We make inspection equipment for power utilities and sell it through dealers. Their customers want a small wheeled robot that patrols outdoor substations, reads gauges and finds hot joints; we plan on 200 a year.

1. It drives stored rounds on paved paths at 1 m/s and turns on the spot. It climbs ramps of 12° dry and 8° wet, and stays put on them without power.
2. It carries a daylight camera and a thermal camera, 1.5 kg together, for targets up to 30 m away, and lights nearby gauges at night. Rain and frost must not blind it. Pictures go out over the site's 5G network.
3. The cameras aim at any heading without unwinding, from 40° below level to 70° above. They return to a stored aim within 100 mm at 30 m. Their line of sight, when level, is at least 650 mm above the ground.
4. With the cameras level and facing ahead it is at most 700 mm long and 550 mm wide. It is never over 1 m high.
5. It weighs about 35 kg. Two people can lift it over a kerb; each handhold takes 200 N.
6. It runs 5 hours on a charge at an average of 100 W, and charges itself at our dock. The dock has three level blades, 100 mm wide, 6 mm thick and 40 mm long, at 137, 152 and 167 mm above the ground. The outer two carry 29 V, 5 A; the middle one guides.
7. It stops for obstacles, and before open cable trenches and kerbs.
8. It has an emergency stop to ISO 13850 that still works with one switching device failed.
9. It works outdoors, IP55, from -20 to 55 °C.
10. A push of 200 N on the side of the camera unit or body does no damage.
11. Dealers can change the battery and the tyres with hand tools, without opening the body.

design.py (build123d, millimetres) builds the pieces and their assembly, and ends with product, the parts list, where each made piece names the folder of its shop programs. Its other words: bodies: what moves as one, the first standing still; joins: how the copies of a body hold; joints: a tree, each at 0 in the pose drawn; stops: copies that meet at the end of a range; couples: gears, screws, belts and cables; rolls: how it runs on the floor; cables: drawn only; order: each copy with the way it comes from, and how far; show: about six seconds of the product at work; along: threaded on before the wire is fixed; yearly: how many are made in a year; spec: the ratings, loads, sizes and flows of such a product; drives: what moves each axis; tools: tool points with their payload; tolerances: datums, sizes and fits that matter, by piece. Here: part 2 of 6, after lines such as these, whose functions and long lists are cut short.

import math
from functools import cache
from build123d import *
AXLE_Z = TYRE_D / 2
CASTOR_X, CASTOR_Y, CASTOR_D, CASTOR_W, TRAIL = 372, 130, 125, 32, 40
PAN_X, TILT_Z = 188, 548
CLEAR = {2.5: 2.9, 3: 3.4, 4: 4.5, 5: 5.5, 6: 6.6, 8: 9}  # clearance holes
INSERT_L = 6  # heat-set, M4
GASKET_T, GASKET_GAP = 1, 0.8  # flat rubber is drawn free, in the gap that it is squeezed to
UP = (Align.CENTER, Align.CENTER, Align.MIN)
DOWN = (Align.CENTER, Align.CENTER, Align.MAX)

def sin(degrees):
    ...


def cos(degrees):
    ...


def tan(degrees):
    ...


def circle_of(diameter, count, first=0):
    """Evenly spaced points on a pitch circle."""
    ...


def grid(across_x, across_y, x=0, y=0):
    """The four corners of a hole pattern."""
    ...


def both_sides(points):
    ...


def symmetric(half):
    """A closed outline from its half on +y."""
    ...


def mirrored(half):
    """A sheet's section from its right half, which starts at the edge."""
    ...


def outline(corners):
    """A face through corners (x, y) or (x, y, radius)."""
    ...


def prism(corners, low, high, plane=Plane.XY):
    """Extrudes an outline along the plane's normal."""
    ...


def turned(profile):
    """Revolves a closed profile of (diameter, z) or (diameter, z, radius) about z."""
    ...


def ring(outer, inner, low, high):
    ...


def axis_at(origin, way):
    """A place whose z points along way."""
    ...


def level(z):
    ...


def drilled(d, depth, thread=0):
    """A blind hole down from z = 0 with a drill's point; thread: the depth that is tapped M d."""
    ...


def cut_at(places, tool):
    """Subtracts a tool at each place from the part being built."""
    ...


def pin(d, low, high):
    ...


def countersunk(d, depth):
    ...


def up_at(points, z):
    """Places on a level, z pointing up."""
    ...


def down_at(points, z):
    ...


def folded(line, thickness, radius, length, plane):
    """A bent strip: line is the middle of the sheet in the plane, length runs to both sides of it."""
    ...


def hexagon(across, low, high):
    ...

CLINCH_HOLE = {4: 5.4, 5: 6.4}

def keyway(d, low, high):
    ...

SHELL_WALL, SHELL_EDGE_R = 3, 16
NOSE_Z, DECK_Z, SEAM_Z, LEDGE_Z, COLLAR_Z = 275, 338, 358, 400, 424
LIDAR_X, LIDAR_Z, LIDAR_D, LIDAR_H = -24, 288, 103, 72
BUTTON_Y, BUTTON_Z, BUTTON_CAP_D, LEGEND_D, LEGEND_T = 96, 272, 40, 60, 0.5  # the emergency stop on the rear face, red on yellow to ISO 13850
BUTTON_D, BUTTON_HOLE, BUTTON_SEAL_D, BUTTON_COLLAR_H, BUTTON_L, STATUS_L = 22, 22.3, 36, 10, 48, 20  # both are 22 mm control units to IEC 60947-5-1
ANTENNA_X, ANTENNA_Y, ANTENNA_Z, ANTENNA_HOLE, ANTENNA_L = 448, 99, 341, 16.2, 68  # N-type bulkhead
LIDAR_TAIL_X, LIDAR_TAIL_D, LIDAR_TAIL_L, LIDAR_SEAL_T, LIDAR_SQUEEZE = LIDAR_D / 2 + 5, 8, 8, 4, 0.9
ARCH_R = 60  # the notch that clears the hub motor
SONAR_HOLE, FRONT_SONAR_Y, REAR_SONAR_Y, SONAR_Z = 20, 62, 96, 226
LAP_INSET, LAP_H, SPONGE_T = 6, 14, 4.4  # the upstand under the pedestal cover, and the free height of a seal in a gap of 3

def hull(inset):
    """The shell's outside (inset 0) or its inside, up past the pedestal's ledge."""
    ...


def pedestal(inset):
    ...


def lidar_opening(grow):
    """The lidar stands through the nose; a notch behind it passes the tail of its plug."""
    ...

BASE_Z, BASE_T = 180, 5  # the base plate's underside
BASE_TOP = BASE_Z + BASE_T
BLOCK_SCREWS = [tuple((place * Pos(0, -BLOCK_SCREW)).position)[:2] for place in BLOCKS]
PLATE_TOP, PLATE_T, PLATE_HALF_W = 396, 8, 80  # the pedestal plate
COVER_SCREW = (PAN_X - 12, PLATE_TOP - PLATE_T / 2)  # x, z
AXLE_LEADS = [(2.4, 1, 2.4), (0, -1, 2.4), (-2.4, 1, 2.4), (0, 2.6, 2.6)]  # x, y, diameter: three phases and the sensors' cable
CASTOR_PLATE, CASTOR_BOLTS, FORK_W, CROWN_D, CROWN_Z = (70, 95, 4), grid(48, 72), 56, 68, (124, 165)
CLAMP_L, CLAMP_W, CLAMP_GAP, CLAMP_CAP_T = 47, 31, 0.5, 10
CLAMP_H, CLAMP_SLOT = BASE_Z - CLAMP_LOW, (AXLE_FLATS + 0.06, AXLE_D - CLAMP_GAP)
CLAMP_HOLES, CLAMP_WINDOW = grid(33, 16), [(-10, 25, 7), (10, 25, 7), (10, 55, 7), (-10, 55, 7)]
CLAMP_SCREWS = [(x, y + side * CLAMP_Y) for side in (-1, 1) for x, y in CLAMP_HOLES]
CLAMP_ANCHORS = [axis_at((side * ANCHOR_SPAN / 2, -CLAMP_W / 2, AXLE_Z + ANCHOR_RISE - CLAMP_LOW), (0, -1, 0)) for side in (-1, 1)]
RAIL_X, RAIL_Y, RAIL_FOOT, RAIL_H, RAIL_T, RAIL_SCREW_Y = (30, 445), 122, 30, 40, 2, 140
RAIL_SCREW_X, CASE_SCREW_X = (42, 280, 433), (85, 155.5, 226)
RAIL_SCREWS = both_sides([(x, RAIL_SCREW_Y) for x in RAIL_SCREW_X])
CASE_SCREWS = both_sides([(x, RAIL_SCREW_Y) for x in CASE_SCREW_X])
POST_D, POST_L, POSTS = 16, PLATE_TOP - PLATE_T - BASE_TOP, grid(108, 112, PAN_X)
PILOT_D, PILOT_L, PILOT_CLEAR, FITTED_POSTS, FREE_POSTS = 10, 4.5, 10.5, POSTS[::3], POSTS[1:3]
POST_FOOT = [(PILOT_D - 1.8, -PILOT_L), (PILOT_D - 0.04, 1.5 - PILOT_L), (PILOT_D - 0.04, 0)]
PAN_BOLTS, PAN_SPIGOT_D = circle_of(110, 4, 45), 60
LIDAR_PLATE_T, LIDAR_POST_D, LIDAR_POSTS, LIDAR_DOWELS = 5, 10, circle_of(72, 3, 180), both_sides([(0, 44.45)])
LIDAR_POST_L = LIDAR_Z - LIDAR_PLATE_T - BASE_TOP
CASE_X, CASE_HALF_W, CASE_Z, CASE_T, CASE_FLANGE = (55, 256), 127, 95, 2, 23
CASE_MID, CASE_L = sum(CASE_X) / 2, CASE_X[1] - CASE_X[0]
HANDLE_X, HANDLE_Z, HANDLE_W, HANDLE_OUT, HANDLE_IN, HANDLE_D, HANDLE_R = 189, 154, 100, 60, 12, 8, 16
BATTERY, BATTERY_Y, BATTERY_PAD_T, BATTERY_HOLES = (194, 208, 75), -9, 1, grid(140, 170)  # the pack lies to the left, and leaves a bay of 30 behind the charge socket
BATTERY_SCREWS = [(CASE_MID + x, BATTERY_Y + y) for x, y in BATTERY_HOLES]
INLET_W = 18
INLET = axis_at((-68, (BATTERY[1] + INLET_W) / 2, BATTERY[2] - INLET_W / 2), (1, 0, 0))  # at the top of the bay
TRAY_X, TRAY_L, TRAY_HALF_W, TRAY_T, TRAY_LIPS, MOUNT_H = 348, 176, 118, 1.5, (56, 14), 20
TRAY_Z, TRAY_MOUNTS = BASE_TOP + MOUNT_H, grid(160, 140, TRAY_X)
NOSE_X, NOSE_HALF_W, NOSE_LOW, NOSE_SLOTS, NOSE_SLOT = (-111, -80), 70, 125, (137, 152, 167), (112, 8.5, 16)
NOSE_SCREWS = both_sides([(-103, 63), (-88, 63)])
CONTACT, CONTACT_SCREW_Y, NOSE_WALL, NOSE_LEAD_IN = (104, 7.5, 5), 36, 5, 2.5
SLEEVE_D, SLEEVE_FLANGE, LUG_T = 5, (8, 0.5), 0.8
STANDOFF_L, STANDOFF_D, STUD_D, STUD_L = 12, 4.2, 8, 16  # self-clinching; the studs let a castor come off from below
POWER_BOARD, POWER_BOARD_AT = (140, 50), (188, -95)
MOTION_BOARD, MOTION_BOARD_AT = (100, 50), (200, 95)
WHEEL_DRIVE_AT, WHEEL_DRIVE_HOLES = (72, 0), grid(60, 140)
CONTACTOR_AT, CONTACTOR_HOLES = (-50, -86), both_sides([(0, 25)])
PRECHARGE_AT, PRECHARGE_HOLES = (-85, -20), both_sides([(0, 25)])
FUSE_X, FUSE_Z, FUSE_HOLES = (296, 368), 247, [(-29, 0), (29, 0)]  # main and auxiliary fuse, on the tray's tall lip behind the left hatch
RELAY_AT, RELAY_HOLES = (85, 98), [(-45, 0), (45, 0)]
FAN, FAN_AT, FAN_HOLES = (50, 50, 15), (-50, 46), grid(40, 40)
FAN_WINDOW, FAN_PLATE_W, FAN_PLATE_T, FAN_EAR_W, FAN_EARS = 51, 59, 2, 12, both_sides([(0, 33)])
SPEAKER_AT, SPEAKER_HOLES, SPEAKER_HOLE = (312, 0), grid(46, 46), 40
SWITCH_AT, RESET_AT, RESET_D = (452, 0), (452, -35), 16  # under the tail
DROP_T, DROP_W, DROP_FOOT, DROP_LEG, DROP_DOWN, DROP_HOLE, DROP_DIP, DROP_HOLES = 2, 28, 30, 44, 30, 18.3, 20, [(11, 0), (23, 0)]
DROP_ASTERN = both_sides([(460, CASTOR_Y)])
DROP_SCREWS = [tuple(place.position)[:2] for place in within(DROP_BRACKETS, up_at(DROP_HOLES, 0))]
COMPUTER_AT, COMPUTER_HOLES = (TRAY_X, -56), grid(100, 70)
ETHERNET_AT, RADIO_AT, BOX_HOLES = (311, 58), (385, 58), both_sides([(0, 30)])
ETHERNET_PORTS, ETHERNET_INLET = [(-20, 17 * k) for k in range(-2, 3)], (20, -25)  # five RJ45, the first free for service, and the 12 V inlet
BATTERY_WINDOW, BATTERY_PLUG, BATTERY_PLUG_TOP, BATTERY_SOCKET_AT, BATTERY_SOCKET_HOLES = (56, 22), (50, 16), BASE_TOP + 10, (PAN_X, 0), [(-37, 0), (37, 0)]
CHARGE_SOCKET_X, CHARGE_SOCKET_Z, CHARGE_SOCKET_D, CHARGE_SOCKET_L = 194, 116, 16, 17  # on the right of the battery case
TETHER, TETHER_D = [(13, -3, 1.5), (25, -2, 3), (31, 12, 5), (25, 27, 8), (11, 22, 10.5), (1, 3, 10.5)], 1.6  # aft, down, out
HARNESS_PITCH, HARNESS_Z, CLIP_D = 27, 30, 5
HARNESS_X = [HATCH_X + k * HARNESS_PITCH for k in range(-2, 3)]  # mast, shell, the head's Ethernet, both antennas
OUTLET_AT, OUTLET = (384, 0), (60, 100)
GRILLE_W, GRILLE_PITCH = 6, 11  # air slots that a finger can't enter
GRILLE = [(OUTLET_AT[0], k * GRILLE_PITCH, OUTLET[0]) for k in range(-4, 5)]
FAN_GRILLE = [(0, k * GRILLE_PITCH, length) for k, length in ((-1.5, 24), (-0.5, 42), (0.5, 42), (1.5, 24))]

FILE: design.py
CABLE_HOLES, CABLE_HOLE_D, MEMBRANE_T = [*both_sides([(4, 62)]), (4, 0)], 22, 4
# the holes of the grommets: x, y, and the lead's diameter
WHEEL_LEAD_HOLES = [(*at, d) for at, d in zip(circle_of(13, 7, 180), (3, 3, *[d for *_, d in AXLE_LEADS], 3))]  # the axle's leads, and three of 3 for the brake and two drop sensors
CHARGE_LEAD_HOLES = [(0, -4, 3), (0, 4, 3)]
BASE_OUTLINE = symmetric([(-112.5, 78, 20), (-94, 163, 8), (-62, 164, 4), (-56, 152, 6), (56, 152, 6), (64, 168, 6), (455, 179.5, 10), (476, 158.5, 10)])
# Pockets in the underside lighten the plate clear of the axle, the mast and the castors' studs: from x to x, from y to y
BASE_POCKETS = [(40, 110, -62, 62), (-78, -30, -53, -14), (-107, -91, -54, 54), (-66, -34, -103, -69),
                *[(x0, x1, *sorted((side * y0, side * y1))) for side in (-1, 1) for x0, x1, y0, y1 in (
                    (56, 110, 78, 122), (276, 330, 31, 122), (436, 466, 53, 110), (184, 330, 153, 168),
                    (94, 146, 128, 163), (165, 217, 128, 149), (235, 271, 128, 149), (289, 330, 128, 149), (356, 388, 106, 154))]]
BASE_POCKET_DEPTH, BASE_POCKET_R = 3.5, 6.5


def moved_to(at, points):
    return [(at[0] + x, at[1] + y) for x, y in points]


def board_holes(size):
    return grid(size[0] - 8, size[1] - 8)


STANDOFFS = moved_to(POWER_BOARD_AT, board_holes(POWER_BOARD)) + moved_to(MOTION_BOARD_AT, board_holes(MOTION_BOARD))
UNIT_SCREWS = [p for at, holes in ((WHEEL_DRIVE_AT, WHEEL_DRIVE_HOLES), (CONTACTOR_AT, CONTACTOR_HOLES), (PRECHARGE_AT, PRECHARGE_HOLES), (RELAY_AT, RELAY_HOLES),
                                   (SPEAKER_AT, SPEAKER_HOLES), (BATTERY_SOCKET_AT, BATTERY_SOCKET_HOLES)) for p in moved_to(at, holes)]
FAN_PLATE_SCREWS = moved_to(FAN_AT, FAN_EARS)
TRAY_SCREWS = moved_to(COMPUTER_AT, COMPUTER_HOLES) + moved_to(ETHERNET_AT, BOX_HOLES) + moved_to(RADIO_AT, BOX_HOLES)
CASTOR_STUDS = [p for side in (-1, 1) for p in moved_to((CASTOR_X, side * CASTOR_Y), CASTOR_BOLTS)]
LIDAR_FEET = moved_to((LIDAR_X, 0), LIDAR_POSTS)
BASE_TAPPED = UNIT_SCREWS + FAN_PLATE_SCREWS + TRAY_MOUNTS
BASE_REAMED = [(STANDOFF_D, STANDOFFS), (STUD_D, CASTOR_STUDS), (PILOT_D, FITTED_POSTS)]
BASE_HOLES = [(CLEAR[6], CLAMP_SCREWS), (PILOT_CLEAR, FREE_POSTS), (CLEAR[5], RAIL_SCREWS + CASE_SCREWS), (SPEAKER_HOLE, [SPEAKER_AT]),
              (BUTTON_HOLE, [SWITCH_AT]), (RESET_D + 0.3, [RESET_AT]), (DROP_HOLE, DROP_ASTERN), (CABLE_HOLE_D, CABLE_HOLES), (CLEAR[4], BLOCK_SCREWS + NOSE_SCREWS + LIDAR_FEET + DROP_SCREWS)]


def base_pockets():
    return [[(x, y, BASE_POCKET_R) for x, y in ((x0, y0), (x1, y0), (x1, y1), (x0, y1))] for x0, x1, y0, y1 in BASE_POCKETS]


def make_base_plate():
    with BuildPart() as plate:
        with BuildSketch():
            add(outline(BASE_OUTLINE))
            with Locations(BATTERY_SOCKET_AT):
                RectangleRounded(*BATTERY_WINDOW, 4, mode=Mode.SUBTRACT)
            with Locations(FAN_AT):
                RectangleRounded(FAN_WINDOW, FAN_WINDOW, 4, mode=Mode.SUBTRACT)
            for x, y, length in GRILLE:
                with Locations((x, y)):
                    SlotOverall(length, GRILLE_W, mode=Mode.SUBTRACT)
            for d, points in [*BASE_HOLES, (4, BASE_TAPPED), *BASE_REAMED]:
                with Locations(*points):
                    Circle(d / 2, mode=Mode.SUBTRACT)
        extrude(amount=BASE_T)
        add([prism(pocket, 0, BASE_POCKET_DEPTH) for pocket in base_pockets()], mode=Mode.SUBTRACT)
    return plate.part


def fan_flange():
    with BuildSketch(mode=Mode.PRIVATE) as flange:
        RectangleRounded(FAN_PLATE_W, FAN_PLATE_W, 6)
        SlotCenterToCenter(2 * FAN_EARS[1][1], FAN_EAR_W, rotation=90)
        with Locations(*FAN_EARS):
            Circle(CLEAR[4] / 2, mode=Mode.SUBTRACT)
    return flange.sketch


def make_fan_plate():
    """With two screws out, it comes down with fan and filter, and the fan is unplugged under the robot."""
    with BuildPart() as plate:
        with BuildSketch():
            add(fan_flange())
            for x, y, length in FAN_GRILLE:
                with Locations((x, y)):
                    SlotOverall(length, GRILLE_W, mode=Mode.SUBTRACT)
            with Locations(*FAN_HOLES):
                Circle(CLINCH_HOLE[4] / 2, mode=Mode.SUBTRACT)
        extrude(amount=FAN_PLATE_T)
    return plate.part


def make_fan_gasket():
    with BuildPart() as gasket:
        with BuildSketch():
            add(fan_flange())
            RectangleRounded(FAN_WINDOW, FAN_WINDOW, 4, mode=Mode.SUBTRACT)
        extrude(amount=GASKET_T)
    return gasket.part


def make_axle_clamp():
    with BuildPart() as clamp:
        Box(CLAMP_L, CLAMP_W, CLAMP_H, align=UP)
        Box(CLAMP_SLOT[0], CLAMP_W, CLAMP_SLOT[1], align=UP, mode=Mode.SUBTRACT)
        add(prism(CLAMP_WINDOW, -CLAMP_W, CLAMP_W, Plane.XZ), mode=Mode.SUBTRACT)
        cut_at(up_at(CLAMP_HOLES, CLAMP_H) + down_at(CLAMP_HOLES, 0) + CLAMP_ANCHORS, drilled(6, 17, 13))
    return clamp.part


def make_clamp_cap():
    """Stands clear of the clamp, so that its screws, at 2.5 N m, press the axle into the slot."""
    with BuildPart() as cap:
        with BuildSketch():
            RectangleRounded(CLAMP_L, CLAMP_W, 3)
            with Locations(*CLAMP_HOLES):
                Circle(CLEAR[6] / 2, mode=Mode.SUBTRACT)
        extrude(amount=CLAMP_CAP_T)
    return cap.part


RAIL_L, RAIL_MID = RAIL_X[1] - RAIL_X[0], sum(RAIL_X) / 2
RAIL_HOLES = sorted({round(side * (x - RAIL_MID), 1) for x in RAIL_SCREW_X + CASE_SCREW_X for side in (-1, 1)})
RAIL_SECTION, RAIL_R = [(RAIL_T / 2, RAIL_H), (RAIL_T / 2, RAIL_T / 2), (RAIL_FOOT, RAIL_T / 2)], RAIL_T
RAIL_CLIPS = [side * (x - RAIL_MID) for x in HARNESS_X for side in (-1, 1)]


def make_side_rail():
    """Its holes are mirrored about the middle, so one rail serves both sides."""
    with BuildPart() as rail:
        add(folded(RAIL_SECTION, RAIL_T, RAIL_R, RAIL_L, Plane.YZ))
        cut_at(up_at([(x, RAIL_SCREW_Y - RAIL_Y) for x in RAIL_HOLES], 0), pin(CLINCH_HOLE[5], 0, RAIL_T))
        cut_at([axis_at((x, 0, HARNESS_Z), (0, 1, 0)) for x in RAIL_CLIPS], pin(CLIP_D, 0, RAIL_T))
    return rail.part


def post_profile(d, length):
    return [(d - 1, length), (d, length - 0.5), (d, 0.5), (d - 1, 0)]


def post_depths(thread):
    """Of the drill and of the tap."""
    return 3.8 * thread, 2.8 * thread


def post(d, length, thread, foot=()):
    """A round pillar, tapped at both ends; foot is the profile of a pilot under it."""
    low = foot[0][1] if foot else 0
    with BuildPart(mode=Mode.PRIVATE) as pillar:
        add(turned([(0, length), *post_profile(d, length), *foot[::-1], (0, low)]))
        cut_at([Pos(0, 0, length), *down_at([(0, 0)], low)], drilled(thread, *post_depths(thread)))
    return pillar.part


def make_pedestal_post():
    return post(POST_D, POST_L, 6, POST_FOOT)


def make_lidar_post():
    return post(LIDAR_POST_D, LIDAR_POST_L, 4)


PLATE_OUTLINE = symmetric([(-66, 68, 10), *[(COVER_SCREW[0] - PAN_X + x, y, 3) for x, y in ((-14, 68), (-10, PLATE_HALF_W), (10, PLATE_HALF_W), (14, 68))], (66, 68, 10)])
PLATE_POSTS = moved_to((-PAN_X, 0), POSTS)
PLATE_WINDOW, PLATE_WINDOW_R = (20, 50), 47
PLATE_EDGE_HOLES = [((COVER_SCREW[0] - PAN_X, side * PLATE_HALF_W, PLATE_T / 2), (0, side, 0)) for side in (-1, 1)]


def make_pedestal_plate():
    with BuildPart() as plate:
        with BuildSketch():
            add(outline(PLATE_OUTLINE))
            Circle(PAN_SPIGOT_D / 2 + 0.15, mode=Mode.SUBTRACT)
            with PolarLocations(PLATE_WINDOW_R, 4):
                RectangleRounded(*PLATE_WINDOW, 6, mode=Mode.SUBTRACT)
            with Locations(*PAN_BOLTS):
                Circle(CLEAR[6] / 2, mode=Mode.SUBTRACT)
        extrude(amount=PLATE_T)
        cut_at(up_at(PLATE_POSTS, PLATE_T), countersunk(6, PLATE_T))
        cut_at([axis_at(*hole) for hole in PLATE_EDGE_HOLES], drilled(4, 12, 9))
    return plate.part


LIDAR_PLATE_D, DOWEL_HOLE = LIDAR_D - 3, 3.97


def make_lidar_plate():
    with BuildPart() as plate:
        add(pin(LIDAR_PLATE_D, 0, LIDAR_PLATE_T))
        Hole(3.4)  # 1/4-20 mount of the lidar
        with Locations(*LIDAR_DOWELS):
            Hole(DOWEL_HOLE / 2)
        cut_at(up_at(LIDAR_POSTS, LIDAR_PLATE_T), countersunk(4, LIDAR_PLATE_T))
    return plate.part


CASE_H, CASE_R, CASE_GAP = BASE_Z - CASE_Z, 2, 0.5
CASE_END_HALF_W = CASE_HALF_W - CASE_T - CASE_R - CASE_GAP
CASE_SIDE_L = CASE_L - 2 * (CASE_T + CASE_R + CASE_GAP)
CASE_RELIEF = CASE_T + CASE_R + 1  # above their bend reliefs, which drain the case, the walls reach out to close the corners
HANDLE_HOLES = [HANDLE_X - CASE_MID + side * HANDLE_W / 2 for side in (-1, 1)]
CASE_SIDES = mirrored([(CASE_HALF_W + CASE_FLANGE, CASE_H - CASE_T / 2), (CASE_HALF_W - CASE_T / 2, CASE_H - CASE_T / 2), (CASE_HALF_W - CASE_T / 2, CASE_T / 2)])
CASE_ENDS = mirrored([((CASE_L - CASE_T) / 2, CASE_H - CASE_GAP), ((CASE_L - CASE_T) / 2, CASE_T / 2)])


def make_battery_case():
    with BuildPart() as case:
        add(folded(CASE_SIDES, CASE_T, CASE_R, CASE_SIDE_L, Plane.YZ))
        add(folded(CASE_ENDS, CASE_T, CASE_R, 2 * CASE_END_HALF_W, Plane.XZ))
        with Locations(*[(0, side * (CASE_HALF_W - CASE_T / 2), CASE_RELIEF) for side in (-1, 1)]):
            Box(CASE_L, CASE_T, CASE_H - 2 * CASE_RELIEF, align=UP)
        with Locations(*[(side * (CASE_L - CASE_T) / 2, 0, CASE_RELIEF) for side in (-1, 1)]):
            Box(CASE_T, 2 * (CASE_HALF_W - CASE_T - CASE_GAP), CASE_H - CASE_GAP - CASE_RELIEF, align=UP)
        cut_at([axis_at((CHARGE_SOCKET_X - CASE_MID, CASE_HALF_W, CHARGE_SOCKET_Z - CASE_Z), (0, 1, 0))], pin(CHARGE_SOCKET_D + 0.3, -CASE_T, 0))
        cut_at(up_at(moved_to((-CASE_MID, 0), CASE_SCREWS), CASE_H) + up_at(moved_to((-CASE_MID, 0), BATTERY_SCREWS), CASE_T), pin(CLEAR[5], -CASE_T, 0))
        cut_at([axis_at((x, 0, HANDLE_Z - CASE_Z), (0, 1, 0)) for x in HANDLE_HOLES], pin(CLEAR[HANDLE_D], -CASE_HALF_W, CASE_HALF_W))
    return case.part


def make_handle():
    """Cold-drawn rod, threaded at both ends; y = 0 is the outside of the battery case."""
    # The handles carry the battery. They lie below and behind the robot's mass centre, so each of two people also needs a hold in front.
    # A braked wheel is none, as it turns at 79 N: fixed front handholds for 200 N are still missing.
    with BuildPart() as handle:
        with BuildLine() as path:
            FilletPolyline((-HANDLE_W / 2, -HANDLE_IN), (-HANDLE_W / 2, HANDLE_OUT), (HANDLE_W / 2, HANDLE_OUT), (HANDLE_W / 2, -HANDLE_IN), radius=HANDLE_R)
        with BuildSketch(Plane((-HANDLE_W / 2, -HANDLE_IN, 0), z_dir=(0, 1, 0))):
            Circle(HANDLE_D / 2)
        sweep(path=path.wire())
    return handle.part


def make_battery_pad():
    with BuildPart() as pad:
        with BuildSketch():
            RectangleRounded(BATTERY[0] - 4, BATTERY[1] - 4, 8)
            RectangleRounded(110, 150, 8, mode=Mode.SUBTRACT)
            with Locations(*BATTERY_HOLES):
                Circle(3.5, mode=Mode.SUBTRACT)
        extrude(amount=BATTERY_PAD_T)
    return pad.part


TRAY_HOLES = moved_to((-TRAY_X, 0), TRAY_MOUNTS + TRAY_SCREWS)
TRAY_SECTION = [(side * (TRAY_HALF_W - TRAY_T / 2), z) for side, z in ((-1, TRAY_LIPS[0]), (-1, TRAY_T / 2), (1, TRAY_T / 2), (1, TRAY_LIPS[1]))]
TRAY_LIP_HOLES = [(x + dx - TRAY_X, FUSE_Z - TRAY_Z) for x in FUSE_X for dx, _ in FUSE_HOLES]
TRAY_WINDOWS = [(x - TRAY_X, y, *size) for (x, y), size in ((COMPUTER_AT, (76, 84)), (ETHERNET_AT, (46, 40)), (RADIO_AT, (46, 40)))]  # air reaches the units from below


def make_tray():
    with BuildPart() as tray:
        add(folded(TRAY_SECTION, TRAY_T, TRAY_T, TRAY_L, Plane.YZ))
        add([Pos(x, y) * housing((length, width, TRAY_T), radius=6) for x, y, length, width in TRAY_WINDOWS], mode=Mode.SUBTRACT)
        with Locations(*TRAY_HOLES):
            Hole(CLEAR[4] / 2)
        cut_at([axis_at((x, -TRAY_HALF_W, z), (0, 1, 0)) for x, z in TRAY_LIP_HOLES], pin(CLINCH_HOLE[4], 0, TRAY_T))
    return tray.part


CONTACT_X = NOSE_X[0] + NOSE_SLOT[2]
CONTACT_SCREWS = [axis_at((CONTACT_X + NOSE_WALL, side * CONTACT_SCREW_Y, z), (1, 0, 0)) for z in NOSE_SLOTS[::2] for side in (-1, 1)]


NOSE_OUTLINE = [(-NOSE_HALF_W, BASE_Z), (-NOSE_HALF_W, NOSE_LOW, 4), (NOSE_HALF_W, NOSE_LOW, 4), (NOSE_HALF_W, BASE_Z)]
NOSE_POCKET = [(side * NOSE_SLOT[0] / 2, z, 7) for side, z in ((-1, BASE_Z + 12), (-1, NOSE_LOW + 3), (1, NOSE_LOW + 3), (1, BASE_Z + 12))]


def nose_slot(z):
    return [(y, v, 3.3) for y, v in [grid(*NOSE_SLOT[:2], 0, z)[k] for k in (0, 1, 3, 2)]]


def make_charging_nose():
    """The dock's blades enter the upper and lower slots; the middle one is its guide."""
    with BuildPart() as nose:
        add(prism(NOSE_OUTLINE, *NOSE_X, Plane.YZ))
        for z in NOSE_SLOTS:
            add(prism(nose_slot(z), NOSE_X[0], CONTACT_X, Plane.YZ), mode=Mode.SUBTRACT)
        chamfer([edge for mouth in nose.faces().sort_by(Axis.X)[0].inner_wires() for edge in mouth.edges()], NOSE_LEAD_IN)
        add(prism(NOSE_POCKET, CONTACT_X + NOSE_WALL, NOSE_X[1], Plane.YZ), mode=Mode.SUBTRACT)
        cut_at(CONTACT_SCREWS, pin(SLEEVE_D + 0.1, -NOSE_WALL, 0))
        cut_at(up_at(NOSE_SCREWS, BASE_Z), drilled(5, INSERT_L + 3))
    return nose.part


def make_charging_contact():
    with BuildPart() as contact:
        with BuildSketch():
            RectangleRounded(*CONTACT[:2], 2)
            with Locations((-CONTACT_SCREW_Y, 0), (CONTACT_SCREW_Y, 0)):
                Circle(1.5, mode=Mode.SUBTRACT)
        extrude(amount=CONTACT[2])
    return contact.part


def make_contact_sleeve():
    """Passes the nose's wall, so that the screw clamps lug, sleeve and contact metal to metal."""
    return turned([(3.2, -NOSE_WALL), (SLEEVE_D, -NOSE_WALL), (SLEEVE_D, 0), (SLEEVE_FLANGE[0], 0), SLEEVE_FLANGE, (3.2, SLEEVE_FLANGE[1])])


LUG_L = 14


def make_lug():
    with BuildPart() as lug:
        with BuildSketch():
            Circle(3.5)
            Rectangle(LUG_L, 3, align=(Align.MIN, Align.CENTER))
            Circle(1.6, mode=Mode.SUBTRACT)
        extrude(amount=LUG_T)
        add(axis_at((LUG_L, 0, 2.1), (-1, 0, 0)) * pin(4, 0, 8))
    return lug.part


DROP_SECTION = [(DROP_FOOT, -DROP_T / 2), (0, -DROP_T / 2), (DROP_LEG * sin(DROP_DIP), -DROP_T / 2 - DROP_LEG * cos(DROP_DIP))]
DROP_SENSOR = Pos(0, 0, -DROP_T / 2) * Rot(0, -90 - DROP_DIP, 0) * Pos(-DROP_DOWN, 0, DROP_T / 2)


def make_drop_bracket():
    with BuildPart() as bracket:
        add(folded(DROP_SECTION, DROP_T, DROP_T, DROP_W, Plane.XZ))
        cut_at(up_at(DROP_HOLES, 0), pin(CLINCH_HOLE[4], -DROP_T, 0))
        cut_at([DROP_SENSOR], pin(DROP_HOLE, -DROP_T - 1, 1))
    return bracket.part


def bare_board(size):
    with BuildPart(mode=Mode.PRIVATE) as board:
        with BuildSketch():
            RectangleRounded(*size, 2)
            with Locations(*board_holes(size)):
                Circle(1.6, mode=Mode.SUBTRACT)
        extrude(amount=1.6)
    return board.part


def make_power_board():
    return bare_board(POWER_BOARD)


def make_motion_board():
    return bare_board(MOTION_BOARD)


# ---------------------------------------------------------------- bought units of the chassis
def housing(size, low=0, radius=3):
    with BuildPart(mode=Mode.PRIVATE) as box:
        with BuildSketch(level(low)):
            RectangleRounded(size[0], size[1], radius)
        extrude(amount=size[2] - low)
    return box.part


def flanged_unit(foot, body, holes, sockets=()):
    """A unit on a 3 mm foot with screw holes; sockets stand on its lid at (x, y, length, width)."""
    with BuildPart(mode=Mode.PRIVATE) as unit:
        add(housing((*foot, 3)))
        cut_at(up_at(holes, 0), pin(CLEAR[4], 0, 3))
        add(housing(body))
        for x, y, length, width in sockets:
            with Locations((x, y, body[2])):
                Box(length, width, 6, align=UP)
    return unit.part


def tapped_unit(body, holes, thread, sockets=()):
    """A unit with tapped holes in its underside."""
    with BuildPart(mode=Mode.PRIVATE) as unit:
        add(housing(body))
        cut_at(down_at(holes, 0), pin(thread, -2 * thread, 0))
        for x, y, length, width in sockets:
            with Locations((x, y, body[2])):
                Box(length, width, 6, align=UP)
    return unit.part


def make_wheel_drive():
    return flanged_unit((94, 150), (94, 130, 31), WHEEL_DRIVE_HOLES, [(-38, -40, 10, 34), (-38, 40, 10, 34), (38, -45, 10, 22), (38, 8, 10, 22), (38, 40, 10, 24)])


def make_contactor():
    return flanged_unit((36, 60), (40, 40, 50), CONTACTOR_HOLES, [(0, -10, 9, 9), (0, 10, 9, 9), (-14, 0, 6, 8), (14, 0, 6, 8)])


def make_precharge_unit():
    return flanged_unit((28, 60), (28, 40, 20), PRECHARGE_HOLES, [(0, -11, 18, 8), (0, 11, 18, 8)])


def make_fuse_holder():
    return flanged_unit((68, 24), (48, 24, 20), FUSE_HOLES, [(-16, 0, 9, 9), (16, 0, 9, 9)])


def make_safety_relay():
    return flanged_unit((100, 40), (80, 42, 26), RELAY_HOLES, [(-32, 0, 10, 32), (32, 0, 10, 32)])


def make_skirt_seal():
    """Between the edge of the base plate and the shell, arching over the hub motors. Sponge seals are drawn before they are squeezed by a third."""
    with BuildPart() as seal:
        with Locations((0, 0, BASE_Z)):
            Box(1200, 500, BASE_T, align=UP)
        with Locations(*[(0, side * 176, BASE_TOP) for side in (-1, 1)]):
            Box(56, 60, 5, align=UP)
        add(hull(SHELL_WALL - 1.8), mode=Mode.INTERSECT)
        add(prism(BASE_OUTLINE, BASE_Z, BASE_TOP), mode=Mode.SUBTRACT)
        cut_at([axis_at((0, 0, AXLE_Z), (0, 1, 0))], pin(2 * ARCH_R - 4, -200, 200))
    return seal.part


def make_seam_seal():
    """Round the shell's upstand, inside the lap."""
    with BuildPart() as seal:
        with Locations((PAN_X, 0, SEAM_Z + LAP_H - 2)):
            Box(400, 400, 8, align=DOWN)
        add(pedestal(LAP_INSET - SPONGE_T), mode=Mode.INTERSECT)
        add(pedestal(LAP_INSET), mode=Mode.SUBTRACT)
    return seal.part


def make_lidar_seal():
    """A closed ring of EPDM sponge, squeezed by the shell all round and by the tail of the plug."""
    opening = lidar_opening(LIDAR_SQUEEZE)
    with BuildPart() as seal:
        with BuildSketch():
            add(opening)
            Circle(LIDAR_PLATE_D / 2, mode=Mode.SUBTRACT)
            with Locations((LIDAR_TAIL_X, 0)):
                Circle((LIDAR_TAIL_D - LIDAR_SQUEEZE) / 2, mode=Mode.SUBTRACT)
        extrude(amount=LIDAR_SEAL_T)
    return seal.part


def make_battery_seal():
    with BuildPart() as seal:
        with BuildSketch():
            RectangleRounded(BATTERY_WINDOW[0] + 16, BATTERY_WINDOW[1] + 16, 12)
            RectangleRounded(*BATTERY_WINDOW, 4, mode=Mode.SUBTRACT)
        extrude(amount=-9.4)
    return seal.part


def make_air_filter():
    return housing((OUTLET[0] + 16, OUTLET[1] + 16, 3), radius=10)


def make_fan_filter():
    with BuildPart() as mat:
        with BuildSketch():
            Rectangle(FAN_WINDOW, FAN_WINDOW)
            Rectangle(48, 48, rotation=45, mode=Mode.INTERSECT)
        extrude(amount=3)
    return mat.part


def make_bush(hole, length, lip=1.5):
    """A cable bush; its collar lies on z = 0."""
    bore = 0.85 * hole if lip else hole - 0.5
    return turned([(bore, -length), (hole, -length), (hole, 0), (hole + 2 * lip, 0), (hole + 2 * lip, 1), (bore, 1)]) if lip else ring(hole, bore, -length, 0)


def make_membrane_grommet(cables):
    """In the base plate. Each lead stretches a hole of its own, 0.5 smaller when free; its crimped contacts pass before they are clicked into their plug."""
    with BuildPart() as grommet:
        add([make_bush(CABLE_HOLE_D, BASE_T), pin(CABLE_HOLE_D, 1 - MEMBRANE_T, 1)])
        for x, y, d in cables:
            with Locations((x, y)):
                Hole(d / 2)
    return grommet.part


def make_speaker():
    with BuildPart() as speaker:
        add(flanged_unit((56, 56), (30, 30, 15), SPEAKER_HOLES))
        add(turned([(0, 3), (48, 3), (30, 10), (0, 10)]))
    return speaker.part


def make_fan():
    with BuildPart() as fan:
        add(housing(FAN, radius=4))
        add(ring(46, 20, 2, FAN[2]), mode=Mode.SUBTRACT)
        with PolarLocations(16, 6):
            Cylinder(5, 2, align=UP, mode=Mode.SUBTRACT)
        with Locations((0, 0, 9)), PolarLocations(15, 7):
            Box(14, 9, 1, rotation=(35, 0, 0))
        cut_at(up_at(FAN_HOLES, 0), pin(CLEAR[4], 0, FAN[2]))
    return fan.part


def make_computer():
    with BuildPart() as computer:
        add(tapped_unit((140, 108, 55), COMPUTER_HOLES, 4, [(-58, 0, 14, 84)]))
        with Locations((12, 0, 55)), GridLocations(0, 8, 1, 12):
            Box(108, 5, 12, align=DOWN, mode=Mode.SUBTRACT)
    return computer.part


def make_ethernet_switch():
    return tapped_unit((66, 96, 28), BOX_HOLES, 4, [*[(x, y, 14, 14) for x, y in ETHERNET_PORTS], (*ETHERNET_INLET, 8, 10)])


def make_radio():
    return tapped_unit((66, 96, 26), BOX_HOLES, 4, [(-20, -20, 14, 14), (-20, 20, 8, 10), (24, -30, 7, 7), (24, 30, 7, 7)])


PLUG_D, PLUG_L, PLUG_NOSE_D, PLUG_NOSE_L, PLUG_KEY = 14, 14, 10, 10, (4, 4)  # the key is a flat: from the axis, and its length
PLUG_GROOVE = (7.6, -4, -2)  # for an O-ring 7 x 1.5
HEAD_SOCKET_ENDS, HEAD_SOCKET_H = (-8, 16), 7.5
HEAD_PLUG = axis_at((0, HEAD_SOCKET_ENDS[1], HEAD_SOCKET_H), (0, 1, 0))


def plug_nose():
    with BuildPart(mode=Mode.PRIVATE) as nose:
        add(pin(PLUG_NOSE_D, -PLUG_NOSE_L, 0))
        with Locations((PLUG_KEY[0], 0, -PLUG_NOSE_L)):
            Box(PLUG_NOSE_D, PLUG_NOSE_D, PLUG_KEY[1], align=(Align.MIN, Align.CENTER, Align.MIN), mode=Mode.SUBTRACT)
    return nose.part


def make_sealed_plug():
    """Moulded on to its leads; the O-ring on its nose seals in the socket."""
    with BuildPart() as plug:
        add([plug_nose(), turned([(0, 0), (PLUG_D, 0), (PLUG_D, PLUG_L - 4), (PLUG_D - 4, PLUG_L), (0, PLUG_L)])])
        add(ring(PLUG_D, *PLUG_GROOVE), mode=Mode.SUBTRACT)
    return plug.part

def panel_clip(panel):
    """A split pin under z = 0, whose barb springs out behind a panel of that thickness."""
    with BuildPart(mode=Mode.PRIVATE) as clip:
        add(turned([(0, 0), (CLIP_D - 0.1, 0), (CLIP_D - 0.1, -panel), (CLIP_D + 0.8, -panel), (CLIP_D + 0.8, -panel - 0.4), (CLIP_D - 1.5, -panel - 2.5), (0, -panel - 2.5)]))
        Box(CLIP_D + 2, CLIP_D - 2.2, panel + 3, align=DOWN, mode=Mode.SUBTRACT)
    return clip.part


def make_head_socket():
    """Moulded on to its leads; it lies on the arm at z = 0 and mates along y."""
    start, mouth = HEAD_SOCKET_ENDS
    with BuildPart() as socket:
        Box(10, 12, HEAD_SOCKET_H, align=UP)
        add([HEAD_PLUG * pin(PLUG_D, start - mouth, 0), panel_clip(ARM_T)])
        cut_at([HEAD_PLUG], plug_nose())
    return socket.part


def make_battery():
    """The plug on its lid finds its socket as the case is raised; the inlet on its flank takes the lead of the charge socket."""
    with BuildPart() as battery:
        add(tapped_unit(BATTERY, BATTERY_HOLES, 5))
        add(Pos(BATTERY_SOCKET_AT[0] - CASE_MID, -BATTERY_Y) * housing((*BATTERY_PLUG, BATTERY_PLUG_TOP - CASE_Z - CASE_T - BATTERY_PAD_T), BATTERY[2]))
        chamfer(battery.edges().group_by(Axis.Z)[-1], 2)
        with Locations(INLET):
            Box(INLET_W, INLET_W, INLET_W, align=DOWN)
        cut_at([INLET], plug_nose())
    return battery.part


def make_battery_socket():
    with BuildPart() as socket:
        add(flanged_unit((86, 30), (62, 26, 22), BATTERY_SOCKET_HOLES, [(-22, 0, 10, 14), (0, 0, 20, 14), (22, 0, 10, 14)]))
        add(housing((BATTERY_PLUG[0] + 2, BATTERY_PLUG[1] + 2, BATTERY_PLUG_TOP - BASE_TOP + 2)), mode=Mode.SUBTRACT)
    return socket.part


def make_charge_socket():
    """For a hand-held charger; drawn with its rubber cap on, and the cap's tether. Its contacts are potted behind the thread."""
    with BuildPart() as socket:
        add(panel_part([(30, 0), (30, 3), (26, 3), (25, 9, 2), (10, 9), (9, 12), (0, 12)], CHARGE_SOCKET_D, 8))
        add(pin(CHARGE_SOCKET_D - 2, -CHARGE_SOCKET_L, -8))
        with BuildLine(mode=Mode.PRIVATE) as tether:
            Spline(*TETHER)
        with BuildSketch(Plane(tether.line @ 0, z_dir=tether.line % 0)):
            Circle(TETHER_D / 2)
        sweep(path=tether.wire())
    return socket.part


# In-line connectors lie on a panel at z = 0 and mate along y: the body's width and height, the nose's width, height and length, and the y of tail, mouth and plug's tail
HARNESS = (14, 11), (11, 8, 9), (-6, 14, 26)
COUPLER = (16, 15), (11.7, 8, 14), (-7, 22, 34)  # RJ45
COAX = (10, 10), (7, 7, 10), (-7, 16, 30)  # FAKRA


def connector_block(kind, width, height, start, end):
    """A length of connector; the cut corner is its key."""
    x, low, high = width / 2, (kind[0][1] - height) / 2, (kind[0][1] + height) / 2
    return prism([(-x, low), (x, low), (x, high - 2), (x - 2, high), (-x, high)], -end, -start, Plane.XZ)


def make_line_plug(kind):
    body, nose, (_, mouth, end) = kind
    with BuildPart() as plug:
        add([connector_block(kind, *body, mouth, end), connector_block(kind, *nose[:2], mouth - nose[2], mouth)])
    return plug.part


def make_line_socket(kind):
    body, _, ends = kind
    with BuildPart() as socket:
        add([connector_block(kind, *body, *ends[:2]), panel_clip(RAIL_T)])
        add(make_line_plug(kind), mode=Mode.SUBTRACT)
    return socket.part


def make_rubber_mount():
    with BuildPart() as mount:
        add(turned([(0, -BASE_T), (4, -BASE_T), (4, 0), (15, 0), (15, 2), (12, MOUNT_H / 2), (15, MOUNT_H - 2), (15, MOUNT_H), (4, MOUNT_H), (4, MOUNT_H - 8), (0, MOUNT_H - 8)]))
    return mount.part


def panel_part(head, barrel, length):
    """A head, given as a profile on z = 0, and a threaded barrel that goes through a panel."""
    return turned([(0, -length), (barrel, -length), (barrel, 0), *head])


def make_sealing_washer(outside, bore):
    return ring(outside, bore, GASKET_GAP - GASKET_T, GASKET_GAP)


def make_sonar():
    return panel_part([(25, 0), (25, 0.8), (23, 1.6), (17, 1.6), (16, 1), (0, 1)], SONAR_HOLE - 0.2, 22)


def make_drop_sensor():
    return panel_part([(24, 0), (24, 2), (0, 2)], 18, 40)


def make_main_switch():
    with BuildPart() as switch:
        add(panel_part([(30, 0), (30, 3), (0, 3)], 22, 40))
        Box(26, 7, 10, align=UP)
    return switch.part


def make_reset_button():
    return panel_part([(20, 0), (20, 2), (12, 2), (12, 4, 1), (0, 4)], RESET_D, 28)


def make_stop_button():
    return panel_part([(BUTTON_SEAL_D, 0), (BUTTON_SEAL_D, 3), (30, 4), (30, BUTTON_COLLAR_H), (0, BUTTON_COLLAR_H)], BUTTON_D, BUTTON_L)


def make_stop_button_cap():
    """Drawn released."""
    return turned([(0, BUTTON_COLLAR_H), (24, BUTTON_COLLAR_H), (24, 16), (BUTTON_CAP_D, 16, 1), (BUTTON_CAP_D, 25, 4), (16, 28, 30), (0, 28)])


def make_legend_plate():
    return ring(LEGEND_D, BUTTON_HOLE, 0, LEGEND_T)


def make_status_lamp():
    return panel_part([(61, 0), (61, 15), (57, 19), (0, 19)], BUTTON_D, STATUS_L)


def make_status_lamp_dome():
    return turned([(0, 19), (50, 19), (54, 23), (52, 33, 8), (24, 40, 40), (0, 40)])


def make_antenna_base():
    with BuildPart() as base:
        add(panel_part([(19, 0), (19, 12), (0, 12)], 16, 18))
        add(hexagon(21, 0, 5))
    return base.part


def make_antenna_stub():
    """So short that the head passes over it at any heading and tilt."""
    return turned([(0, 12), (18, 12), (16, ANTENNA_L, 5), (0, ANTENNA_L)])


LIDAR_BAND = (16, 56)


def make_lidar_base():
    with BuildPart() as base:
        add(turned([(6.35, 0), (LIDAR_D, 0), (LIDAR_D, LIDAR_BAND[0]), (0, LIDAR_BAND[0]), (0, 9), (6.35, 9)]))  # 1/4-20 mount
        cut_at(down_at(LIDAR_DOWELS, 0), pin(4.1, -6, 0))
    return base.part


def make_lidar_window():
    return pin(LIDAR_D - 1.5, *LIDAR_BAND)


def make_lidar_cap():
    return turned([(0, LIDAR_BAND[1]), (LIDAR_D, LIDAR_BAND[1]), (LIDAR_D, LIDAR_H - 3, 4), (60, LIDAR_H), (0, LIDAR_H)])


def make_lidar_plug():
    with BuildPart() as plug:
        with BuildSketch(), Locations((LIDAR_TAIL_X - 5, 0)):
            SlotCenterToCenter(10, 11)
        extrude(amount=21)
        fillet(plug.edges().group_by(Axis.Z)[-1], 2.5)
        add(pin(LIDAR_D, 0, 30), mode=Mode.SUBTRACT)
        add(Pos(LIDAR_TAIL_X, 0) * pin(LIDAR_TAIL_D, -LIDAR_TAIL_L, 0))
    return plug.part


def make_lidar_screw():
    with BuildPart() as screw:
        add(turned([(0, -12.7), (6.35, -12.7), (6.35, 0), (9.5, 0), (9.5, 6.35), (0, 6.35)]))
        add(hexagon(4.76, 3, 6.35), mode=Mode.SUBTRACT)
    return screw.part


# ---------------------------------------------------------------- worm drive, the same for pan and tilt
# Origin at the middle of the wheel, z along its axis; the worm lies at -x, along y, with its pulley at +y.
# Worm and wheel are bought as a matched set, since they need a thread grinder and a worm hob: in line contact 15 N m presses 160 MPa, and the bronze bears 425.
MODULE, WHEEL_TEETH, WORM_D, WORM_L, BACKLASH, WHEEL_FACE = 1.5, 50, 18, 30, 0.06, 12
LEAD_ANGLE = math.degrees(math.asin(MODULE / WORM_D))  # under 5 degrees: it locks itself at rest, and on the move the stepper holds it too
WORM_LEAD, WHEEL_PITCH_D = math.pi * MODULE / cos(LEAD_ANGLE), WHEEL_TEETH * MODULE / cos(LEAD_ANGLE)
WORM_X = -round((WHEEL_PITCH_D + WORM_D) / 2 + 0.05, 1)
SHAFT_D, SHAFT_BORE, WHEEL_HUB_D, WHEEL_HUB_Z, WHEEL_HOLE_D, WHEEL_HOLES = 20, 10, 42, -14, 10, circle_of(53, 10)
ENCODER_TOP, SHAFT_KEY_Z, SHAFT_END, SHAFT_THREAD = 14, -5, 22, 13
WORM_BEARING, WORM_SEAT_D, WORM_SHIM = (8, 22, 7), 21.99, 0.5  # 608; the shim is peeled from 1 to leave 0.025 of end play at most
CARRIER_Z, CARRIER_R, CARRIER_GAP, CARRIER_HALF_L, CARRIER_BASE = -29, 15, 24.5, 34.5, (19, 8)
CARRIER_SCREWS = both_sides([(WORM_X - 7, 29.5)])
CARRIER_DOWELS, DOWEL_D, DOWEL_L = both_sides([(WORM_X - 7, 20)]), 4, 16
READ_HEAD_SCREWS = both_sides([(WORM_X - 11, 29.5)])
READ_HEAD_PINS, READ_HEAD_PIN, RIDE_HEIGHT = both_sides([(WORM_X - 5, 29.5)]), (2, 1.5), 0.3
FORK_SCREWS = [(WORM_X + 10, -23), (WORM_X + 10, -14)]  # x, z on the carrier's far end
MOTOR_PLATE_SCREWS = [(10.5, -23), (10.5, 10.5), (0.5, -16)]  # x and z from the worm's axis
BELT_CENTRES, BELT_W, PULLEY_Y, PULLEY_TEETH = 48.4, 9, 40, (16, 40)  # GT2 belt, 154 long
BELT_TAKE_UP = (-2, 1)  # the motor slides in slots
MOTOR_W, MOTOR_L, MOTOR_PLATE_T, MOTOR_HOLES = 42, 64, 3, grid(31, 31)  # NEMA 17
WORM_END, WORM_NECK_D, WORM_FLAT, WORM_CENTRE = 56.5, 11, (7.5, 8), 3


def along_worm(y, z=0):
    """A place on the worm's axis (or z above it) whose z runs toward the pulleys and whose y points down."""
    return Pos(WORM_X, y, z) * Rot(-90, 0, 0)


WHEEL_BORE = [(SHAFT_D + 1, WHEEL_FACE / 2), (SHAFT_D, WHEEL_FACE / 2 - 0.5), (SHAFT_D, WHEEL_HUB_Z + 1), (SHAFT_D + 2, WHEEL_HUB_Z)]
THROAT_RISE = 0.8  # of the tips, from the middle of the face to its edges
WEB_D, WEB_T, ENCODER_HUB_D = 64, 5, 32
STOP_T, STOP_DOWELS, STOP_DOWEL_L = 6, circle_of(31, 3)[1:], 12
STOP_T_BAND, STOP_SEAT_R = 0.05, (SHAFT_D + WHEEL_HUB_D) / 4  # the tilt stop is faced on both sides: its thickness sets the wheel's plane and the encoder's ride height


def wheel_teeth(z):
    """The wheel's section at z: the worm's section there is a rack, and the flanks are what it touches as it rolls past."""
    pitch_r, hob_r = WHEEL_PITCH_D / 2, WORM_D / 2 + 1.25 * MODULE
    tip_r, root = pitch_r + MODULE + THROAT_RISE * (2 * z / WHEEL_FACE) ** 2, math.sqrt(hob_r ** 2 - z ** 2)

    def touched(side, u):
        """Radius and angle of the flank that the rack touches, u from the worm's axis."""
        r, screw, x = math.hypot(u, z), WORM_LEAD / math.tau, WORM_X + u
        rack = screw * math.atan2(-z, u) + side * (WORM_LEAD / 4 + BACKLASH / 2 + (WORM_D / 2 - r) * tan(20))
        y = -(x + pitch_r) / (screw * z / r ** 2 - side * tan(20) * u / r)
        return math.hypot(x, y), math.degrees(math.atan(y / x) + (y - rack) / pitch_r)

    def flank(side):
        tip = root - 2
        for _ in range(20):
            tip += (touched(side, tip)[0] - tip_r) / 2.5
        return [touched(side, u) for u in (root, (root + 2 * tip) / 3, tip)]

    flanks = flank(1), flank(-1)
    with BuildLine(mode=Mode.PRIVATE) as teeth:
        for k in range(WHEEL_TEETH):
            down, up, following = [[(r * cos(angle + 360 * gap / WHEEL_TEETH), r * sin(angle + 360 * gap / WHEEL_TEETH), z) for r, angle in flanks[side]] for side, gap in ((0, k), (1, k), (0, k + 1))]
            ThreePointArc(*down[::-1])
            Line(down[0], up[0])
            ThreePointArc(*up)
            Line(up[-1], following[-1])
    return teeth.wire()


def make_worm_wheel():
    """Throated, so that the worm goes into mesh from the side only."""
    sections = [wheel_teeth(k * WHEEL_FACE / 2) for k in (-1, 0, 1)]
    with BuildPart() as wheel:
        add(Solid.make_loft(sections))
        add(turned([(0, WHEEL_HUB_Z), (WHEEL_HUB_D - 1, WHEEL_HUB_Z), (WHEEL_HUB_D, WHEEL_HUB_Z + 0.5), (WHEEL_HUB_D, 0), (0, 0)]))
        add(turned([(0, WHEEL_FACE / 2), *WHEEL_BORE, (0, WHEEL_HUB_Z)]), mode=Mode.SUBTRACT)
        add(keyway(SHAFT_D, WHEEL_HUB_Z, WHEEL_FACE / 2), mode=Mode.SUBTRACT)
        add([ring(WEB_D, ENCODER_HUB_D, WEB_T / 2, WHEEL_FACE / 2), ring(WEB_D, WHEEL_HUB_D, -WHEEL_FACE / 2, -WEB_T / 2)], mode=Mode.SUBTRACT)
        cut_at(up_at(WHEEL_HOLES, 0), pin(WHEEL_HOLE_D, -WHEEL_FACE, WHEEL_FACE))
        cut_at(down_at(STOP_DOWELS, WHEEL_HUB_Z), drilled(DOWEL_D + 0.1, STOP_DOWEL_L - STOP_T + 1))
    return wheel.part


WORM_TIP_D, WORM_ROOT_D = WORM_D + 2 * MODULE, WORM_D - 2.5 * MODULE
WORM_GROOVE = round(WORM_LEAD / 2 - 2.5 * MODULE * tan(20), 2)  # at the root
WORM_FAR, WORM_NEAR = -CARRIER_GAP, CARRIER_HALF_L - WORM_SHIM - WORM_BEARING[2]
WORM_PULLEY_END = [(7, WORM_END), (8, WORM_END - 0.5), (8, WORM_NEAR), (WORM_NECK_D, WORM_NEAR), (WORM_NECK_D, WORM_L / 2 + 2), (WORM_TIP_D, WORM_L / 2 - 3)]
WORM_FAR_END = [(7, WORM_FAR - 7), (8, WORM_FAR - 6.5), (8, WORM_FAR), (WORM_NECK_D, WORM_FAR), (WORM_NECK_D, -WORM_L / 2 - 2), (WORM_TIP_D, 3 - WORM_L / 2)]


def make_worm():
    """One start, right hand; a crest faces +x at z = 0."""
    depth = (WORM_TIP_D - WORM_ROOT_D) / 2 + 0.5
    flare = WORM_GROOVE / 2 + depth * tan(20)
    with BuildPart(mode=Mode.PRIVATE) as groove:
        with BuildSketch(Plane.XZ):
            Polygon((WORM_ROOT_D / 2, -WORM_GROOVE / 2), (WORM_ROOT_D / 2 + depth, -flare), (WORM_ROOT_D / 2 + depth, flare), (WORM_ROOT_D / 2, WORM_GROOVE / 2), align=None)
        sweep(path=Edge.make_helix(WORM_LEAD, WORM_LEAD, WORM_D / 2), is_frenet=True)
    with BuildPart() as worm:
        add(turned([(0, WORM_END - WORM_CENTRE / 2), (WORM_CENTRE, WORM_END), *WORM_PULLEY_END, *WORM_FAR_END[::-1], (0, WORM_FAR - 7)]).rotate(Axis.Z, 100))
        for k in range(-5, 4):
            add(Pos(0, 0, (k + 0.5) * WORM_LEAD) * groove.part, mode=Mode.SUBTRACT)
        with Locations((WORM_FLAT[0] - 4, 0, WORM_END)):
            Box(3, 8, WORM_FLAT[1], align=(Align.MIN, Align.CENTER, Align.MAX), mode=Mode.SUBTRACT)
    return worm.part


def make_worm_carrier():
    with BuildPart() as carrier:
        with Locations((WORM_X, 0, CARRIER_Z)):
            Box(2 * CARRIER_R, 2 * CARRIER_HALF_L, CARRIER_R - CARRIER_Z, align=UP)
        with Locations((WORM_X, 0, CARRIER_Z + CARRIER_BASE[1])):
            Box(2 * CARRIER_R, 2 * CARRIER_GAP, 50, align=UP, mode=Mode.SUBTRACT)
        add(prism(CARRIER_RELIEF, CARRIER_Z, 0), mode=Mode.SUBTRACT)
        cut_at([along_worm(0)], pin(WORM_SEAT_D, WORM_FAR - WORM_BEARING[2], CARRIER_HALF_L) + pin(18, -CARRIER_HALF_L, 0))
        cut_at(down_at(CARRIER_SCREWS, CARRIER_Z), drilled(5, 13, 10))
        cut_at(up_at(CARRIER_DOWELS, CARRIER_Z), pin(DOWEL_D + 0.02, 0, CARRIER_BASE[1]))
        cut_at(up_at(READ_HEAD_SCREWS, CARRIER_R), drilled(3, 7.5, 5.5))
        cut_at(up_at(READ_HEAD_PINS, CARRIER_R), drilled(READ_HEAD_PIN[0] + 0.1, READ_HEAD_PIN[1] + 0.5))
        cut_at([axis_at((x, -CARRIER_HALF_L, z), (0, 1, 0)) for x, z in FORK_SCREWS], pin(3, 0, CARRIER_HALF_L - CARRIER_GAP))
        cut_at([along_worm(CARRIER_HALF_L, z) * Pos(x, 0) for x, z in MOTOR_PLATE_SCREWS], pin(3, CARRIER_GAP - CARRIER_HALF_L, 0))
    return carrier.part


CARRIER_RELIEF = [(WORM_X + CARRIER_R + 8, -CARRIER_GAP), (WORM_X + CARRIER_R + 8, CARRIER_GAP), (WORM_X - CARRIER_R + CARRIER_BASE[0], CARRIER_GAP, 7), (WORM_X - CARRIER_R + CARRIER_BASE[0], -CARRIER_GAP, 7)]
MOTOR_PLATE = symmetric([(CARRIER_Z + 1, CARRIER_R, 2), (CARRIER_R + 2, CARRIER_R, 3), (BELT_CENTRES - MOTOR_W / 2, MOTOR_W / 2, 3), (BELT_CENTRES + MOTOR_W / 2, MOTOR_W / 2, 4)])
MOTOR_PLATE_HOLES = [(z, x) for x, z in MOTOR_PLATE_SCREWS] + moved_to((BELT_CENTRES, 0), MOTOR_HOLES)
MOTOR_PLATE_AT = Plane((WORM_X, CARRIER_HALF_L, 0), x_dir=(0, 0, 1), z_dir=(0, 1, 0)).location


def make_motor_plate():
    """Holds the near bearing in and carries the motor; x runs from the worm to the motor."""
    with BuildPart() as plate:
        with BuildSketch():
            add(outline(MOTOR_PLATE))
            Circle(9, mode=Mode.SUBTRACT)
            with Locations(*MOTOR_PLATE_HOLES[:3]):
                Circle(CLEAR[3] / 2, mode=Mode.SUBTRACT)
            for d, points in ((22.4, [(BELT_CENTRES, 0)]), (CLEAR[3], MOTOR_PLATE_HOLES[3:])):
                with Locations(*moved_to((sum(BELT_TAKE_UP) / 2, 0), points)):
                    SlotCenterToCenter(BELT_TAKE_UP[1] - BELT_TAKE_UP[0], d, mode=Mode.SUBTRACT)
        extrude(amount=MOTOR_PLATE_T)
    return plate.part


def make_stepper():
    with BuildPart() as motor:
        with BuildSketch():
            Rectangle(MOTOR_W, MOTOR_W)
            Rectangle(MOTOR_W + 11, MOTOR_W + 11, rotation=45, mode=Mode.INTERSECT)
        extrude(amount=-48)
        add(Pos(0, 0, -MOTOR_L) * housing((38, 38, MOTOR_L - 48), radius=6))
        add(pin(22, 0, 2))
        add(pin(5.1, -40, 2) + pin(24, -38, -10), mode=Mode.SUBTRACT)
        cut_at(up_at(MOTOR_HOLES, 0), pin(3, -6, 0))
    return motor.part


def make_stepper_rotor():
    with BuildPart() as rotor:
        add(pin(5, -39.9, 22) + pin(23.5, -37.9, -10.1))
        with Locations((2, 0, 6)):
            Box(2, 6, 16, align=(Align.MIN, Align.CENTER, Align.MIN), mode=Mode.SUBTRACT)
    return rotor.part


def pulley_d(teeth):
    return teeth * 2 / math.pi - 0.51


def make_pulley(teeth, bore):
    """GT2 pulley with a set screw in its hub."""
    d = pulley_d(teeth)
    with BuildPart() as pulley:
        add(turned([(bore, 0), (d + 4, 0), (d + 4, 0.8), (d, 0.8), (d, BELT_W + 1.3), (d + 4, BELT_W + 1.3), (d + 4, BELT_W + 2), (bore + 11, BELT_W + 2), (bore + 11, 16.5), (bore, 16.5)]))
        with Locations((0, 0, 0.8)), PolarLocations(d / 2 - 0.2, teeth):
            Cylinder(0.55, BELT_W + 0.5, align=UP, mode=Mode.SUBTRACT)
        cut_at([PULLEY_SCREW], pin(3, 0, 12))
    return pulley.part


PULLEY_SCREW = axis_at((0, 0, 13.8), (1, 0, 0))


def belt_loop(grow):
    small, large = [pulley_d(teeth) / 2 + grow for teeth in PULLEY_TEETH]
    lean = math.degrees(math.asin((large - small) / BELT_CENTRES))
    with BuildSketch(mode=Mode.PRIVATE) as loop:
        with BuildLine():
            a, b = (large * sin(lean), large * cos(lean)), (BELT_CENTRES + small * sin(lean), small * cos(lean))
            Line(a, b)
            ThreePointArc(b, (BELT_CENTRES + small, 0), (b[0], -b[1]))
            Line((b[0], -b[1]), (a[0], -a[1]))
            ThreePointArc((a[0], -a[1]), (-large, 0), a)
        make_face()
    return loop.sketch


def make_belt():
    with BuildPart() as belt:
        with BuildSketch():
            add(belt_loop(0.8))
            add(belt_loop(0), mode=Mode.SUBTRACT)
        extrude(amount=BELT_W)
    return belt.part


def make_encoder_disc():
    return turned([(SHAFT_D + 0.02, WHEEL_FACE / 2), (ENCODER_HUB_D, WHEEL_FACE / 2), (ENCODER_HUB_D, ENCODER_TOP - 3), (49, ENCODER_TOP - 3), (49, ENCODER_TOP), (SHAFT_D + 0.02, ENCODER_TOP)])


def make_read_head():
    """Two pins set it on the carrier; its sensor hangs under the board, over the ring's track."""
    with BuildPart() as head:
        add(prism(symmetric([(WORM_X - 15, CARRIER_HALF_L, 2), (WORM_X - 5, CARRIER_HALF_L, 2), (-18, 9, 2)]), CARRIER_R, CARRIER_R + 2))
        with Locations((-22, 0, CARRIER_R)):
            Box(5, 10, CARRIER_R - ENCODER_TOP - RIDE_HEIGHT, align=DOWN)
        with Locations((WORM_X - 8, 0, CARRIER_R + 2)):
            Box(9, 14, 4, align=UP)
        with Locations(*up_at(READ_HEAD_PINS, CARRIER_R)):
            Cylinder(READ_HEAD_PIN[0] / 2, READ_HEAD_PIN[1], align=DOWN)
        with Locations(*READ_HEAD_SCREWS):
            Hole(CLEAR[3] / 2)
    return head.part


TUBE_D, TUBE_BORE, TUBE_HEAD_D, TUBE_FLATS, TUBE_HEAD_H = SHAFT_BORE - 0.6, 7.2, 14, 11, 7
FORK_SLOT, TUBE_END_PLAY = TUBE_FLATS + 0.3, 0.4
LEAD_FORK_T, LEAD_FORK_Z, LEAD_FORK_X = 1.5, SHAFT_END + 1.3, (WORM_X + 3, WORM_X + 17)
LEAD_FORK_SECTION = [(-CARRIER_HALF_L - LEAD_FORK_T / 2, CARRIER_Z + 1), (-CARRIER_HALF_L - LEAD_FORK_T / 2, LEAD_FORK_Z + LEAD_FORK_T / 2), (-26, LEAD_FORK_Z + LEAD_FORK_T / 2)]
LEAD_FORK_ARM = [(LEAD_FORK_X[0], -28), (LEAD_FORK_X[1], -28), (LEAD_FORK_X[1], -22, 3), (-16, -11, 3), (8, -11, 1), (8, -FORK_SLOT / 2, 2), (-9, -FORK_SLOT / 2, 1),
                 (-9, FORK_SLOT / 2, 1), (8, FORK_SLOT / 2, 2), (8, 11, 1), (-18, 11, 3), (LEAD_FORK_X[0], -14, 3)]
FORK_SOCKET, FORK_TAB_W = (-18, 13.5), 11  # x, z
FORK_TAB_X, FORK_TAB_Z = (LEAD_FORK_X[1], FORK_SOCKET[0] + FORK_TAB_W / 2), (FORK_SOCKET[1] - FORK_TAB_W / 2, FORK_SOCKET[1] + FORK_TAB_W / 2)


def make_lead_fork():
    """On the pan drive only: it turns the lead tube by its flats, and its tab holds the socket for the slip ring's Ethernet lead."""
    with BuildPart() as fork:
        add(Pos(sum(LEAD_FORK_X) / 2, 0) * folded(LEAD_FORK_SECTION, LEAD_FORK_T, LEAD_FORK_T, LEAD_FORK_X[1] - LEAD_FORK_X[0], Plane.YZ))
        add(prism(LEAD_FORK_ARM, LEAD_FORK_Z, LEAD_FORK_Z + LEAD_FORK_T))
        with Locations((FORK_TAB_X[0], -CARRIER_HALF_L - LEAD_FORK_T, FORK_TAB_Z[0])):
            Box(FORK_TAB_X[1] - FORK_TAB_X[0], LEAD_FORK_T, FORK_TAB_W, align=Align.MIN)
        cut_at([axis_at((FORK_SOCKET[0], -CARRIER_HALF_L, FORK_SOCKET[1]), (0, -1, 0))], pin(CLIP_D, 0, LEAD_FORK_T))
        cut_at([axis_at((x, -CARRIER_HALF_L, z), (0, -1, 0)) for x, z in FORK_SCREWS], pin(CLEAR[3], 0, LEAD_FORK_T))
    return fork.part
